Families want bathroom and bedroom doors that lock from inside with no key to lose, yet that an adult can open from outside when a child or an older person is in trouble. We need a privacy thumbturn cylinder for ordinary euro profile mortice locks. Inside, wet fingers turn a grip. Outside, a common coin or a flat screwdriver opens the lock. It must stay where it is left when the door slams, and slide into the lock without fiddling.

It lives indoors in steam and cleaning sprays, beside dark metal handles. It is a middle-priced product, so cost matters, but it must not feel loose.

The maker is a lock cylinder works. Assembly is by hand at a bench. Its machines cannot hold lengths of section stock shorter than four times the section's greatest width.

| Item | Target or limit |
|---|---|
| Volume | 20,000 a year |
| Profile (DIN 18252) | 33 mm high, barrel 17, leg 10 |
| Length | 70 mm, 35 each side of the fixing screw |
| Fixing | M5 from the door's edge, 19 mm below the barrel axis |
| Driving lug | 15 mm tip radius, 8 to 9.5 wide, in a 10 mm opening |
| Bolt load | 1.2 Nm from either side, full turns both ways |
| Own turning resistance | under 0.1 Nm |
| Rest positions | every quarter turn, one with the lug inside the profile |
| Endwise looseness | 0.4 mm at most |
| Inside grip | up to 22 mm across, reaching up to 30 mm from the cylinder's face |
| Outside end | up to 2 mm proud |
| Mass | up to 320 g |
| Life | 100,000 cycles |
| Corrosion | 96 h neutral salt spray |

## Design

The lock case fixes the outside of this product, so my freedom is inside a 17 mm barrel and a 10 mm leg. The governing load is a stiff bolt: 1.2 Nm, which at the 15 mm lug tip is 1,200 / 15 = 80 N. Once the bolt is thrown, the lock case holds it and the cylinder rests. Strength is therefore modest. Looseness, retention and the small gaps beside the lug will need more care.

**One shaft or two**

The simplest drive is one shaft through the whole barrel, with the cam pinned to it. With a 13 mm shaft and a cam that stays inside the 17 mm barrel, a pin set square to the lug has less than 2 mm of cam wall at each end to hold it. If it walks out, it jams in the lock case with someone behind the door. It also needs cross-drilling through both pieces.

I choose two rotors that meet inside the cam, joined by a flat bar through a slot in the cam's web. The rotors shut the bar in, so nothing has to fasten it. Coin, knob and cam turn together at 1:1. A clutch would only stop the knob turning during a rescue, which nobody asks for.

The bar is 3 mm thick, 9.5 wide and 10.8 long, in rotor slots 3.2 wide. Its straight edges lie about 1.7 mm deep in each rotor. With pressure rising from the axis to the edge, the peak is 3 × 1,200 / (2 × 1.7 × 4.75²) = 47 MPa, against roughly 310 MPa yield for the brass. With both rotors pulled out 0.35 mm and the bar slid fully to one end, 0.85 mm is left in the other rotor and the peak is 94 MPa. The price is backlash: 0.2 mm of play at the rotor and 0.3 at the cam, over 9.5 mm, let the cam swing about 3 degrees either way. Whether that feels loose is to be judged by hand; narrower slots would lessen it.

**Keeping the rotors in**

Each rotor has a 14 mm head in a 14.3 mm recess, 2 mm deep, which stops it going inward. Something beside the cam must stop it coming out. A stock 13 mm shaft ring is 1 mm thick; two of them and the narrowest permitted lug, 8 mm, fill the 10 mm opening with no play at all. So I make crescent clips from 0.5 mm stainless spring strip and a cam 8.8 mm wide.

The clips sit in 12 mm grooves and bear on the opening's walls. The grooves are 1 mm wide, with the spare width toward the heads: in 0.6 mm grooves the clips would stand at most 8.7 mm apart with both rotors fully in, and pinch the cam. End play is 0.25 mm as cut and 0.21 after four plated faces. I hold the window wall to 0.04, the recess floor to 0.05, the groove to 0.03 and the strip to 0.02, so it stays between 0.07 and 0.35 mm.

The drive slot must not break the clip groove. A flat floor 4 mm deep would run straight through it. A floor of 10 mm radius rises toward the rim and leaves 0.45 mm of brass at the closest point. The bar's ends have the same radius.

**The cam**

The cam is a 16.8 mm ring with a lug, pocketed from both sides to ride on the rotor ends, with a 2.5 mm web between. Pressing and sintering stainless steel powder forms the outline, pockets and slot together; cutting each from bar would take several holdings. Only the sides are then ground, to hold the width. The lug is about 3.9 mm thick at its root, so 80 N on a 6.8 mm arm gives 544 / (8.8 × 3.9² / 6) = 24 MPa, against a yield of at least 100 for the sintered steel. The opening's floor is 15.5 mm below the axis. With all the bearing play taken up, the lug clears it by 0.37 mm as drawn. But ISO 2768-m lets lug and floor each stray 0.2 mm, so they could touch; both must be held to 0.1.

**Housing and turned parts**

A die-cast housing would need tapered cores: half a degree over each 28 mm bore is 0.24 mm on the radius, far more than a journal can allow. The bores would be reamed anyway. I use drawn brass profile, CW617N, which brings the standard section with it. One housing is too short for the machines, whose limit is 4 × 33 = 132 mm. Two and a 3 mm parting cut make 143 mm. The cost is an interrupted parting cut through the leg, and the recesses beside it must be made first, as 70 mm cannot be held. Both 13 mm bores are reamed in one pass so that they line up.

The rotors are turned from C360 bar, with 12.92 mm journals. Housing, rotors and knob get 10 microns of black nickel for the dark look, which takes half of the 0.08 mm running play. The rest needs close limits on bores and journals, which are not in the model yet.

**The two hands**

The knob is 20 mm across and 26.5 long, turned from C360 with a rolled diamond knurl. At 1.2 Nm, thumb and finger each supply 60 N along the surface, a hard twist; the full 22 mm would only bring that to 55 N. Solid brass fits the mass limit, so I leave it solid. It slides on an 8 mm stem and is held by a bought M5 set screw on a flat. A pressed knob would be cheaper, but 20 mm does not pass a door plate cut for a 17 mm barrel, and this one can come off.

Outside, the head stands 1 mm proud with a slot 2.5 mm wide and 2.2 deep, which as drawn accepts every euro coin. A 2 mm slot would take five cent pieces, ten cent pieces barely, if at all, and nothing thicker. It would suit a screwdriver better: a 1.2 mm blade, 8 mm wide, twists about 9 degrees before it bites in my slot, against 6 in the narrower one. But a rescuer may have only a coin, so the screwdriver has to live with the 9 degrees.

**Staying put**

Friction alone would have to drag through the whole turn. Instead a bought 3 mm steel ball sits in the leg under the thumb rotor, which has four conical seats a quarter turn apart. The ball drops 0.55 mm into each. The spring is 0.4 mm stainless wire with 14 active coils, about 1.16 N/mm. Squeezed from 15.5 to 11.7 mm, it gives 4.4 N, rising to 5.1 as the ball rides out.

The seat flanks rise at 31 degrees, so the hold is about 4.4 × 0.6 × 7.4 = 20 N·mm, with the lever taken to the ball's centre. The lug's own weight makes about 0.2 N·mm, so it takes some 100 g of shock to shift it. A plain brass plug pressed into the leg closes the bore.

**Putting it together**

The journals and seats are greased and the cam held in the window, lug down. The thumb rotor goes in first; the coin rotor follows with the bar stuck in its slot by grease. The clips snap in from the side. Ball, spring and plug go in from below, then the knob and its screw, with thread lock.

**Check against the brief**

- **Profile, length, fixing and lug:** met, at 33, 17 and 10 mm; 35 each side; M5 19 below the axis; lug 15 in radius and 8.8 wide, in a 10 mm opening.
- **Bolt load:** met by calculation at bar, slots and lug. The set screw is the doubtful link: if its 3.5 mm point bears on one edge, it sees 1,200 / 1.75 = 690 N. What the brass flat bears must be worked out, then tested. Turning 1.2 Nm with a coin is to be tested too.
- **Full turns:** met only once lug and floor are held to 0.1 mm; nothing else inside stops the rotation.
- **Own resistance:** about 0.03 Nm by estimate, with friction; to be confirmed on greased samples.
- **Rest positions:** met. Backlash moves the lug tip 0.8 mm aside, still inside the leg. Door slams and sliding into the lock are to be tried on samples.
- **Looseness:** met at both rotors, 0.35 mm at worst, but only while those four tolerances hold. Met at the cam between them too, which at 8.5 mm wide would float about 0.5 mm and miss the limit. It is ground to 8.8 mm within 0.05, closer than sintering holds, leaving 10 − 2 × 0.5 − 8.8 = 0.2 mm, or 0.2 − 0.02 + 2 × 0.04 + 2 × 0.02 + 0.05 = 0.35 with plated walls and the tolerances of walls, strips and cam at their worst.
- **Grip:** met, 20 mm across and up to about 27.3 from the face.
- **Outside end:** met, up to about 1.35 mm proud.
- **Mass:** met. Housing 128 g, rotors 80, knob 57 and the rest 13 make about 278 g.
- **Common coin:** met, but for the thickest, the fifty cent piece at 2.38 mm: a slot cut at its lower limit of 2.4 and then plated is 2.38 too, and leaves it no play. The slot must not be cut under 2.5. A flat screwdriver enters.
- **Wet grip:** to be tested.
- **Life:** to be tested; plated journals and a steel ball on brass seats will show wear first.
- **Salt spray:** the whole cylinder is still to be tested. Cam and clips are stainless steel, which costs more, since blackening alone lasts hours in the spray, not days. The cam's sintered pores can hold salt water, so it is a piece to watch, like the zinc-plated bar and the 420 steel ball. Steam and cleaning sprays are untested as well.
- **Volume:** the processes suit 20,000 a year. **Cost:** not costed.

The standard section has its own weak place: at the fixing hole only 4 mm of the bridge's 9 mm height is metal. What sideways knock on the knob it can take has to be calculated before release.

design.py (build123d, millimetres) builds the pieces and their assembly, and ends with product, the parts list, where each made piece names the folder of its shop programs. Its other words: bodies: what moves as one, the first standing still; joins: how the copies of a body hold; joints: a tree, each at 0 in the pose drawn; holds_by: the pair that keeps a setting, or hand, or load; flexible: thin and springy; followers: pushed along until they touch; springs: their two ends; order: each copy with the way it comes from, and how far; show: about six seconds of the product at work; stands: false if it is held, hung or bolted down; mounted: what a wall, door or bench holds; part_of: the larger machine; yearly: how many are made in a year; spec: the ratings, loads, sizes and flows of such a product; turn: leaves its place by turning; tolerances: datums, sizes and fits that matter, by piece.

FILE: design.py
"""Keyless euro profile privacy cylinder, 35/35, with coin release and knurled thumbturn."""
from math import pi, radians, sin, sqrt, tan

from build123d import *

# Pieces on the cylinder's axis are drawn along z, with the leg and the lug toward -y.

# Housing: DIN 18252 profile, with its M5 fixing hole
LENGTH, HEIGHT, BARREL_D, LEG_W = 70, 33, 17, 10
BLEND_R, EDGE = 1, 0.4
FOOT = HEIGHT - BARREL_D / 2  # axis to underside
WINDOW_W, WINDOW_FLOOR = 10, 15.5
FIXING_D, FIXING_DROP, FIXING_SINK_D = 5, 19, 6
RECESS_D = 14.3
BORE_D, RECESS_DEPTH = 13, 2

# Cam: the lug sweeps R15, as on DIN 18252 cylinders
CAM_D, CAM_W = 16.8, 8.8
LUG_R, LUG_W, LUG_WAIST, LUG_BELLY, LUG_BELLY_R, LUG_CORNER_R = 15, 5, 3.6, 11.5, 5, 0.8
CAM_BORE_D, WEB_T = 13.1, 2.5

# Coupling bar, and its play in cam and rotors
BAR_T, BAR_W, BAR_L, BAR_CORNER_R, BAR_PLAY = 3, 9.5, 10.8, 1.5, 0.2
DRIVE_SLOT_W, DRIVE_SLOT_DEPTH, DRIVE_SLOT_R = BAR_T + BAR_PLAY, 4, 10  # its round floor runs out short of the clip groove
CAM_SLOT_L, CAM_SLOT_W, CAM_SLOT_R = BAR_W + 0.3, DRIVE_SLOT_W + 0.1, 0.3

# Crescent clips
GROOVE_D, GROOVE_W, END_PLAY = 12, 1, 0.25  # the rotors keep 0.07 to 0.35 of end play, plated and at their tolerances
CLIP_T, CLIP_D, CLIP_OFFSET, CLIP_MOUTH, CLIP_TIP_R = 0.5, 13.8, 0.5, 11.3, 0.3  # the rim lies off centre, toward the back
CLIP_BORE_D = GROOVE_D - 0.2  # grips the groove, and is drawn as stamped, before the groove spreads it

# Rotors, measured from their inner ends
PLAY = 0.08  # on journals and stem; the plating takes up to half of it
JOURNAL_D, RELIEF_D, LEAD_IN, ROOT_R = BORE_D - PLAY, 12.5, 0.4, 0.4
HEAD_D = RECESS_D - 0.3
SHOULDER_R, RECESS_AT = (BORE_D + HEAD_D) / 4, LENGTH / 2 - RECESS_DEPTH  # where a head bears on its recess floor
ROTOR_AT = WEB_T / 2 + 0.3  # from the middle of the window
JOURNAL_L = RECESS_AT - ROTOR_AT
GROOVE_AT = WINDOW_W / 2 - END_PLAY - CLIP_T - ROTOR_AT
HEAD_PROUD, HEAD_CHAMFER, COIN_SLOT_W = 1, 0.9, 2.5
COIN_SLOT_DEPTH = 2.2
COIN_ROTOR_L = JOURNAL_L + RECESS_DEPTH + HEAD_PROUD

# Knob, measured from the face that looks at the housing
KNOB_D, KNOB_L, KNOB_GAP = 20, 26.5, 0.4
COLLAR_D, COLLAR_L = 18, 4  # a smooth collar at each end of the knurled grip
GRIP_L = KNOB_L - 2 * COLLAR_L
KNURL_TEETH, KNURL_ROW, KNURL_DEPTH, KNURL_FLOOR = 70, 1.25, 0.3, 0.1  # diamonds a row, rows apart, 90 degree grooves
KNOB_BORE_D, KNOB_BORE_DEPTH = 8, 16
SET_D, SET_L, SET_AT = 5, 6, 9  # ISO 4026 M5 x 6 with thread lock, on the underside
STEM_D, STEM_L, FLAT_L, FLAT_R = KNOB_BORE_D - PLAY, 14, 6, 3.2
STEM_AT = JOURNAL_L + RECESS_DEPTH + KNOB_GAP
THUMB_ROTOR_L = STEM_AT + STEM_L

# Detent in the leg, under the thumb rotor
DETENT_AT, DETENT_BORE_D, DETENT_SINK_D, BALL_D = 20, 3.1, 3.8, 3
SEATS, SEAT_DEPTH, POINT_ANGLE = 4, 0.8, 118
PLUG_D, PLUG_L, PLUG_SUNK = DETENT_BORE_D + 0.03, 4, 0.3  # a plain press fit in the reamed bore
PLUG_LEAD_L, PLUG_LEAD_DROP = 0.5, 0.2  # lead-in at both ends
SPRING_D, SPRING_WIRE, SPRING_COILS, SPRING_FREE = 2.8, 0.4, 14, 15.5
POINT_SLOPE = tan(radians(POINT_ANGLE / 2))
BALL_DROP = JOURNAL_D / 2 - SEAT_DEPTH + BALL_D / 2 / sin(radians(POINT_ANGLE / 2))  # axis to the seated ball's centre
BALL_LIFT = (JOURNAL_D + BALL_D) / 2 - BALL_DROP
SPRING_FOOT = PLUG_SUNK + PLUG_L
SPRING_L = FOOT - BALL_DROP - sqrt((BALL_D / 2) ** 2 - (SPRING_D / 2 - SPRING_WIRE) ** 2) - SPRING_FOOT

ON_BASE = (Align.CENTER, Align.CENTER, Align.MIN)
UNDER_TOP = (Align.CENTER, Align.CENTER, Align.MAX)


def euro_profile():
    with BuildSketch() as profile:
        Circle(BARREL_D / 2)
        SlotCenterPoint((0, -(FOOT - LEG_W / 2) / 2), (0, 0), LEG_W)
        fillet(profile.vertices().filter_by_position(Axis.Y, -BARREL_D / 2, -1), BLEND_R)
    return profile.sketch


def make_housing():
    """The coin end is at +z."""
    with BuildPart() as housing:
        extrude(euro_profile(), LENGTH / 2, both=True)
        chamfer(housing.faces().filter_by(Axis.Z).edges(), EDGE)
        with Locations(Plane.XY.offset(LENGTH / 2), Plane.YX.offset(LENGTH / 2)):
            CounterBoreHole(BORE_D / 2, RECESS_D / 2, RECESS_DEPTH)
        Box(2 * BARREL_D, 2 * WINDOW_FLOOR, WINDOW_W, mode=Mode.SUBTRACT)
        with Locations(*[Plane((side * LEG_W / 2, -FIXING_DROP, 0), z_dir=(side, 0, 0)) for side in (1, -1)]):
            CounterSinkHole(FIXING_D / 2, FIXING_SINK_D / 2, counter_sink_angle=90)
        with Locations(Plane((0, -FOOT, -DETENT_AT), z_dir=(0, -1, 0))):
            CounterSinkHole(DETENT_BORE_D / 2, DETENT_SINK_D / 2, FOOT, counter_sink_angle=90)
    return housing.part


def rotor_body(head_l):
    """What both rotors share: journal, head, clip groove, relief under the head, and drive slot."""
    with BuildPart() as rotor:
        Cylinder(JOURNAL_D / 2, JOURNAL_L, align=ON_BASE)
        chamfer(rotor.edges().sort_by(Axis.Z)[0], LEAD_IN)
        with Locations((0, 0, JOURNAL_L)):
            Cylinder(HEAD_D / 2, head_l, align=ON_BASE)
        with BuildSketch(Plane.XZ), Locations((GROOVE_D / 2, GROOVE_AT), (RELIEF_D / 2, JOURNAL_L - GROOVE_W)):
            Rectangle(1, GROOVE_W, align=Align.MIN)
        revolve(axis=Axis.Z, mode=Mode.SUBTRACT)
        with BuildSketch(Plane.XZ), Locations((0, DRIVE_SLOT_DEPTH - DRIVE_SLOT_R)):
            Circle(DRIVE_SLOT_R)
        extrude(amount=DRIVE_SLOT_W / 2, both=True, mode=Mode.SUBTRACT)
    return rotor.part


def make_coin_rotor():
    with BuildPart() as rotor:
        add(rotor_body(COIN_ROTOR_L - JOURNAL_L))
        chamfer(rotor.edges().sort_by(Axis.Z)[-1], HEAD_CHAMFER)
        with Locations((0, 0, COIN_ROTOR_L)):
            Box(2 * HEAD_D, COIN_SLOT_W, COIN_SLOT_DEPTH, align=UNDER_TOP, mode=Mode.SUBTRACT)
    return rotor.part


def make_thumb_rotor():
    with BuildPart() as rotor:
        add(rotor_body(STEM_AT - JOURNAL_L))
        with Locations((0, 0, STEM_AT)):
            Cylinder(STEM_D / 2, STEM_L, align=ON_BASE)
        chamfer(rotor.edges().sort_by(Axis.Z)[-1], LEAD_IN)
        fillet(rotor.edges().filter_by_position(Axis.Z, STEM_AT - 0.1, STEM_AT + 0.1).sort_by(SortBy.RADIUS)[0], ROOT_R)
        with BuildSketch(Plane.XZ.offset(FLAT_R)), Locations((0, STEM_AT + SET_AT)):  # flat for the set screw
            Rectangle(STEM_D, FLAT_L)
        extrude(amount=STEM_D, mode=Mode.SUBTRACT)
        with Locations((0, 0, DETENT_AT - ROTOR_AT)), PolarLocations(JOURNAL_D / 2 - SEAT_DEPTH, SEATS):  # detent seats, one with the lug down
            Cone(0, POINT_SLOPE, 1, rotation=(0, 90, 0), align=ON_BASE, mode=Mode.SUBTRACT)
    return rotor.part


def cam_outline():
    """The ring, and a lug that swells from its waist and narrows again to the tip."""
    with BuildSketch() as outline:
        with BuildLine():
            flank = [(LUG_WAIST / 2, -CAM_D / 2 + 1), (LUG_W / 2, -LUG_BELLY), (LUG_WAIST / 2, -LUG_R - 1)]
            Polyline(*flank, *[(-x, y) for x, y in reversed(flank)], close=True)
        make_face()
        fillet(outline.vertices().group_by(Axis.Y)[1], LUG_BELLY_R)
        Circle(LUG_R, mode=Mode.INTERSECT)
        Circle(CAM_D / 2)
        corners = outline.vertices().group_by(Axis.Y)
        fillet(corners[0] + corners[3], LUG_CORNER_R)
    return outline.sketch


def cam_slot():
    with BuildSketch() as slot:
        RectangleRounded(CAM_SLOT_L, CAM_SLOT_W, CAM_SLOT_R)
    return slot.sketch


def make_cam():
    with BuildPart() as cam:
        extrude(cam_outline(), CAM_W / 2, both=True)
        with Locations(Plane.XY.offset(CAM_W / 2), Plane.YX.offset(CAM_W / 2)):
            Hole(CAM_BORE_D / 2, (CAM_W - WEB_T) / 2)
        extrude(cam_slot(), CAM_W / 2, both=True, mode=Mode.SUBTRACT)
    return cam.part


def make_coupling_bar():
    """Its round ends lead it into the slots, and centre it on their floors."""
    with BuildPart() as bar:
        with BuildSketch() as blank:
            Rectangle(BAR_W, 2 * BAR_L)
            for end in (1, -1):
                with Locations((0, end * (BAR_L / 2 - DRIVE_SLOT_R))):
                    Circle(DRIVE_SLOT_R, mode=Mode.INTERSECT)
            fillet(blank.vertices(), BAR_CORNER_R)
        extrude(amount=BAR_T)
    return bar.part


def make_clip():
    """The mouth looks toward -y; the arms taper to round tips, so that they bend evenly as the groove spreads them."""
    with BuildPart() as clip:
        with BuildSketch() as ring:
            with Locations((0, CLIP_OFFSET)):
                Circle(CLIP_D / 2)
            Circle(CLIP_BORE_D / 2, mode=Mode.SUBTRACT)
            Rectangle(CLIP_MOUTH, CLIP_D, align=(Align.CENTER, Align.MAX), mode=Mode.SUBTRACT)
            fillet(ring.vertices().group_by(Axis.Y)[0], CLIP_TIP_R)
        extrude(amount=CLIP_T)
    return clip.part


def knurl():
    """Staggered rows of diamonds on a core; the knob's outline trims them."""
    root, foot = KNOB_D / 2 - KNURL_DEPTH, 0.03  # the foot of each diamond lies in the core
    base = Plane.YZ.offset(root - foot)
    across = pi * root / KNURL_TEETH
    share = 1 - (KNURL_FLOOR / 2 - foot) / across
    with BuildPart() as diamond:
        with BuildSketch(base):
            Polygon((share * across, 0), (0, share * KNURL_ROW), (-share * across, 0), (0, -share * KNURL_ROW))
        extrude(amount=KNURL_DEPTH)
        draft(diamond.faces().filter_by(Axis.X, reverse=True), base, 45)
    rows = [Location((0, 0, COLLAR_L + k * KNURL_ROW), k * 180 / KNURL_TEETH) for k in range(int(GRIP_L / KNURL_ROW) + 2)]
    with BuildPart() as grip:
        Cylinder(root, KNOB_L + KNURL_ROW, align=ON_BASE)
        with Locations(*rows), PolarLocations(0, KNURL_TEETH):
            add(diamond.part, clean=False)
    return grip.part


def make_knob():
    with BuildPart() as knob:
        with BuildSketch(Plane.XZ):  # the bore ends in the drill's point
            Polygon((KNOB_BORE_D / 2, 0), (COLLAR_D / 2, 0), (COLLAR_D / 2, KNOB_L), (0, KNOB_L),
                    (0, KNOB_BORE_DEPTH + KNOB_BORE_D / 2 / POINT_SLOPE), (KNOB_BORE_D / 2, KNOB_BORE_DEPTH), align=None)
            with Locations((COLLAR_D / 2, COLLAR_L)):
                Rectangle((KNOB_D - COLLAR_D) / 2, GRIP_L, align=Align.MIN)
        revolve(axis=Axis.Z)
        mouth, near, _, far, end = knob.edges().filter_by(GeomType.CIRCLE).group_by(Axis.Z)
        roots, shoulders = (near + far).group_by(SortBy.RADIUS)
        fillet(roots, ROOT_R)
        chamfer(mouth + shoulders + end, EDGE)
        with BuildSketch(Plane.XZ), Locations((0, SET_AT)):
            Circle(SET_D / 2)
        extrude(amount=KNOB_D / 2, mode=Mode.SUBTRACT)
        add(knurl(), clean=False, mode=Mode.INTERSECT)
    return knob.part


def make_set_screw():
    """ISO 4026, flat point, 2.5 mm hexagon socket."""
    with BuildPart() as screw:
        Cylinder(SET_D / 2, SET_L, align=UNDER_TOP)
        chamfer(screw.edges().sort_by(Axis.Z)[0], 0.6)
        with BuildSketch():
            RegularPolygon(SET_D / 4, 6, major_radius=False)
        extrude(amount=-2.3, mode=Mode.SUBTRACT)
    return screw.part


def make_detent_ball():
    with BuildPart() as ball:
        Sphere(BALL_D / 2)
    return ball.part


def make_detent_spring():
    with BuildPart() as spring:
        with BuildSketch():
            Circle(SPRING_D / 2)
            Circle(SPRING_D / 2 - SPRING_WIRE, mode=Mode.SUBTRACT)
        extrude(amount=SPRING_L)
    return spring.part


def make_closing_plug():
    with BuildPart() as plug:
        Cylinder(PLUG_D / 2, PLUG_L, align=ON_BASE)
        chamfer(plug.edges().filter_by(GeomType.CIRCLE), PLUG_LEAD_L, PLUG_LEAD_DROP, reference=plug.faces().filter_by(GeomType.CYLINDER)[0])
    return plug.part


if __name__ == "__main__":
    outside = Location((0, 0, FOOT), (90, 0, 0))  # z along the axis, toward the coin end
    inside = outside * Rot(0, 180, 0)  # z toward the knob
    knob_at = inside * Pos(0, 0, ROTOR_AT + STEM_AT)
    clip_at = (CAM_W + WINDOW_W) / 4  # midway between the cam and the window's wall
    clip = make_clip()
    assembly = Compound(children=[
        outside * make_housing(),  # Housing-1
        outside * make_cam(),  # Cam-1
        outside * Pos(0, 0, ROTOR_AT) * make_coin_rotor(),  # Coin rotor-1
        inside * Pos(0, 0, ROTOR_AT) * make_thumb_rotor(),  # Thumb rotor-1
        Pos(0, 0, FOOT - BAR_T / 2) * make_coupling_bar(),  # Coupling bar-1
        *[outside * Location((0, 0, side * clip_at - CLIP_T / 2), -90) * clip for side in (1, -1)],  # Clip
        knob_at * make_knob(),  # Knob-1
        knob_at * Location((0, -FLAT_R - SET_L, SET_AT), (90, 0, 0)) * make_set_screw(),  # Set screw-1
        Pos(0, DETENT_AT, FOOT - BALL_DROP) * make_detent_ball(),  # Detent ball-1
        Pos(0, DETENT_AT, SPRING_FOOT) * make_detent_spring(),  # Detent spring-1
        Pos(0, DETENT_AT, PLUG_SUNK) * make_closing_plug(),  # Closing plug-1
    ])

GUNMETAL = "#5e5956 black nickel"
product = {
    "name": "Euro profile privacy lock cylinder with thumbturn and coin release",
    "yearly": 20000,
    "pieces": {
        "Housing": {"folder": "housing", "material": "brass CW617N", "finish": GUNMETAL},
        "Cam": {"folder": "cam", "material": "sintered stainless steel 316L", "finish": "stainless steel"},
        "Coin rotor": {"folder": "coin_rotor", "material": "brass C360", "finish": GUNMETAL},
        "Thumb rotor": {"folder": "thumb_rotor", "material": "brass C360", "finish": GUNMETAL},
        "Coupling bar": {"folder": "coupling_bar", "material": "steel C45", "finish": "zinc steel"},
        "Clip": {"folder": "clip", "material": "stainless spring steel 301", "finish": "stainless steel", "flexible": True},
        "Knob": {"folder": "knob", "material": "brass C360", "finish": GUNMETAL},
        "Set screw": {"bought": "ISO4026 M5x6", "material": "stainless steel 304", "finish": "stainless steel"},
        "Detent ball": {"bought": "BALL 3", "material": "stainless steel 420", "finish": "stainless steel"},
        "Detent spring": {"folder": "detent_spring", "material": "stainless steel 304", "finish": "stainless steel"},
        "Closing plug": {"folder": "closing_plug", "material": "brass C360", "finish": "brass"},
    },
    "bodies": {
        "housing": ["Housing-1", "Closing plug-1", "Detent spring-1"],
        "spindle": ["Cam-1", "Coin rotor-1", "Thumb rotor-1", "Coupling bar-1", "Clip-1", "Clip-2", "Knob-1", "Set screw-1"],
        "ball": ["Detent ball-1"],
    },
    "joins": [["Closing plug-1", "Housing-1", "press"], ["Clip-1", "Coin rotor-1", "snap"], ["Clip-2", "Thumb rotor-1", "snap"]],
    "joints": [
        {"name": "turn", "type": "hinge", "on": "housing", "moves": "spindle", "at": [0, 0, FOOT], "axis": [0, 1, 0],  # all round: only the lock case stops it
         "holds_by": ["Detent ball-1", "Thumb rotor-1"]},
        {"name": "detent", "type": "slide", "on": "housing", "moves": "ball", "at": [0, DETENT_AT, FOOT - BALL_DROP], "axis": [0, 0, 1],
         "range": [-BALL_LIFT, 0]},
    ],
    "followers": [{"joint": "detent", "between": ["Detent ball-1", "Thumb rotor-1"], "toward": 1}],
    "springs": [{"copy": "Detent spring-1", "from": ["housing", [0, DETENT_AT, SPRING_FOOT]], "to": ["ball", [0, DETENT_AT, SPRING_FOOT + SPRING_L]]}],
    "order": [
        {"put": ["Housing-1"]},
        {"put": ["Cam-1"], "from": [0, 0, 1], "travel": 30},  # held in the window until the thumb rotor enters it
        {"put": ["Thumb rotor-1"], "from": [0, 1, 0], "travel": 40},  # both journals and the detent seats are greased
        {"group": "release", "steps": [{"put": ["Coin rotor-1"]}, {"put": ["Coupling bar-1"], "from": [0, 1, 0], "travel": 10}]},  # grease keeps the bar in the slot
        {"put": ["@release"], "from": [0, -1, 0], "travel": 45},
        {"put": ["Clip-1", "Clip-2"], "from": [1, 0, 0], "travel": 20},
        {"put": ["Detent ball-1"], "from": [0, 0, -1], "travel": 22},
        {"put": ["Detent spring-1"], "from": [0, 0, -1], "travel": 20},
        {"put": ["Closing plug-1"], "from": [0, 0, -1], "travel": 8},  # the punch's shoulder lands on the leg and sets its depth
        {"put": ["Knob-1"], "from": [0, 1, 0], "travel": 20},
        {"put": ["Set screw-1"], "from": [0, 0, -1], "travel": 10},
    ],
    "show": [
        {"move": {"turn": -90}, "seconds": 1},
        {"move": {"turn": -180}, "seconds": 0.8},
        {"move": {"turn": -360}, "seconds": 1.5},
        {"move": {"turn": 0}, "seconds": 2.7},
    ],
    "stands": False,
    "mounted": ["Housing-1"],  # by the lock case and a countersunk M5 screw, which is fitted at the door and left out
    "part_of": "mortice door lock",
    "tolerances": {  # window wall to recess floor, and head to groove, set the rotors' end play
        "Housing": {"general": "ISO 2768-mK", "datums": [[0, SHOULDER_R, -RECESS_AT], [BORE_D / 2, 0, LENGTH / 4], [LEG_W / 2, -FOOT / 2, LENGTH / 4]],
                    "features": [{"at": [0, SHOULDER_R, RECESS_AT], "place": 0.05},
                                 *[{"at": [0, -FOOT / 2, side * WINDOW_W / 2], "place": 0.04} for side in (1, -1)]]},
        "Cam": {"general": "ISO 2768-mK", "datums": [[0, (CAM_BORE_D + CAM_D) / 4, -CAM_W / 2], [0, CAM_BORE_D / 2, -CAM_W / 3]],
                "features": [{"at": [0, (CAM_BORE_D + CAM_D) / 4, CAM_W / 2], "place": 0.05}]},  # ground, to limit its float
        **{rotor: {"general": "ISO 2768-mK", "datums": [[0, SHOULDER_R, JOURNAL_L], [0, JOURNAL_D / 2, JOURNAL_L / 3]],
                   "features": [{"at": [0, (GROOVE_D + JOURNAL_D) / 4, GROOVE_AT], "place": 0.03}]} for rotor in ("Coin rotor", "Thumb rotor")},
        "Closing plug": {"general": "ISO 2768-mK", "features": [{"at": [PLUG_D / 2, 0, PLUG_L / 2], "size": "js7"}]},
    },
    "spec": {
        "size": [KNOB_D, HEAD_PROUD + LENGTH + KNOB_GAP + KNOB_L, FOOT + KNOB_D / 2],
        "grams": 278,
        "mates": [["Housing-1", "M5"]],
        "loads": [{"joint": "turn", "newton_metres": 1.2}],  # to withdraw a bolt
    },
}
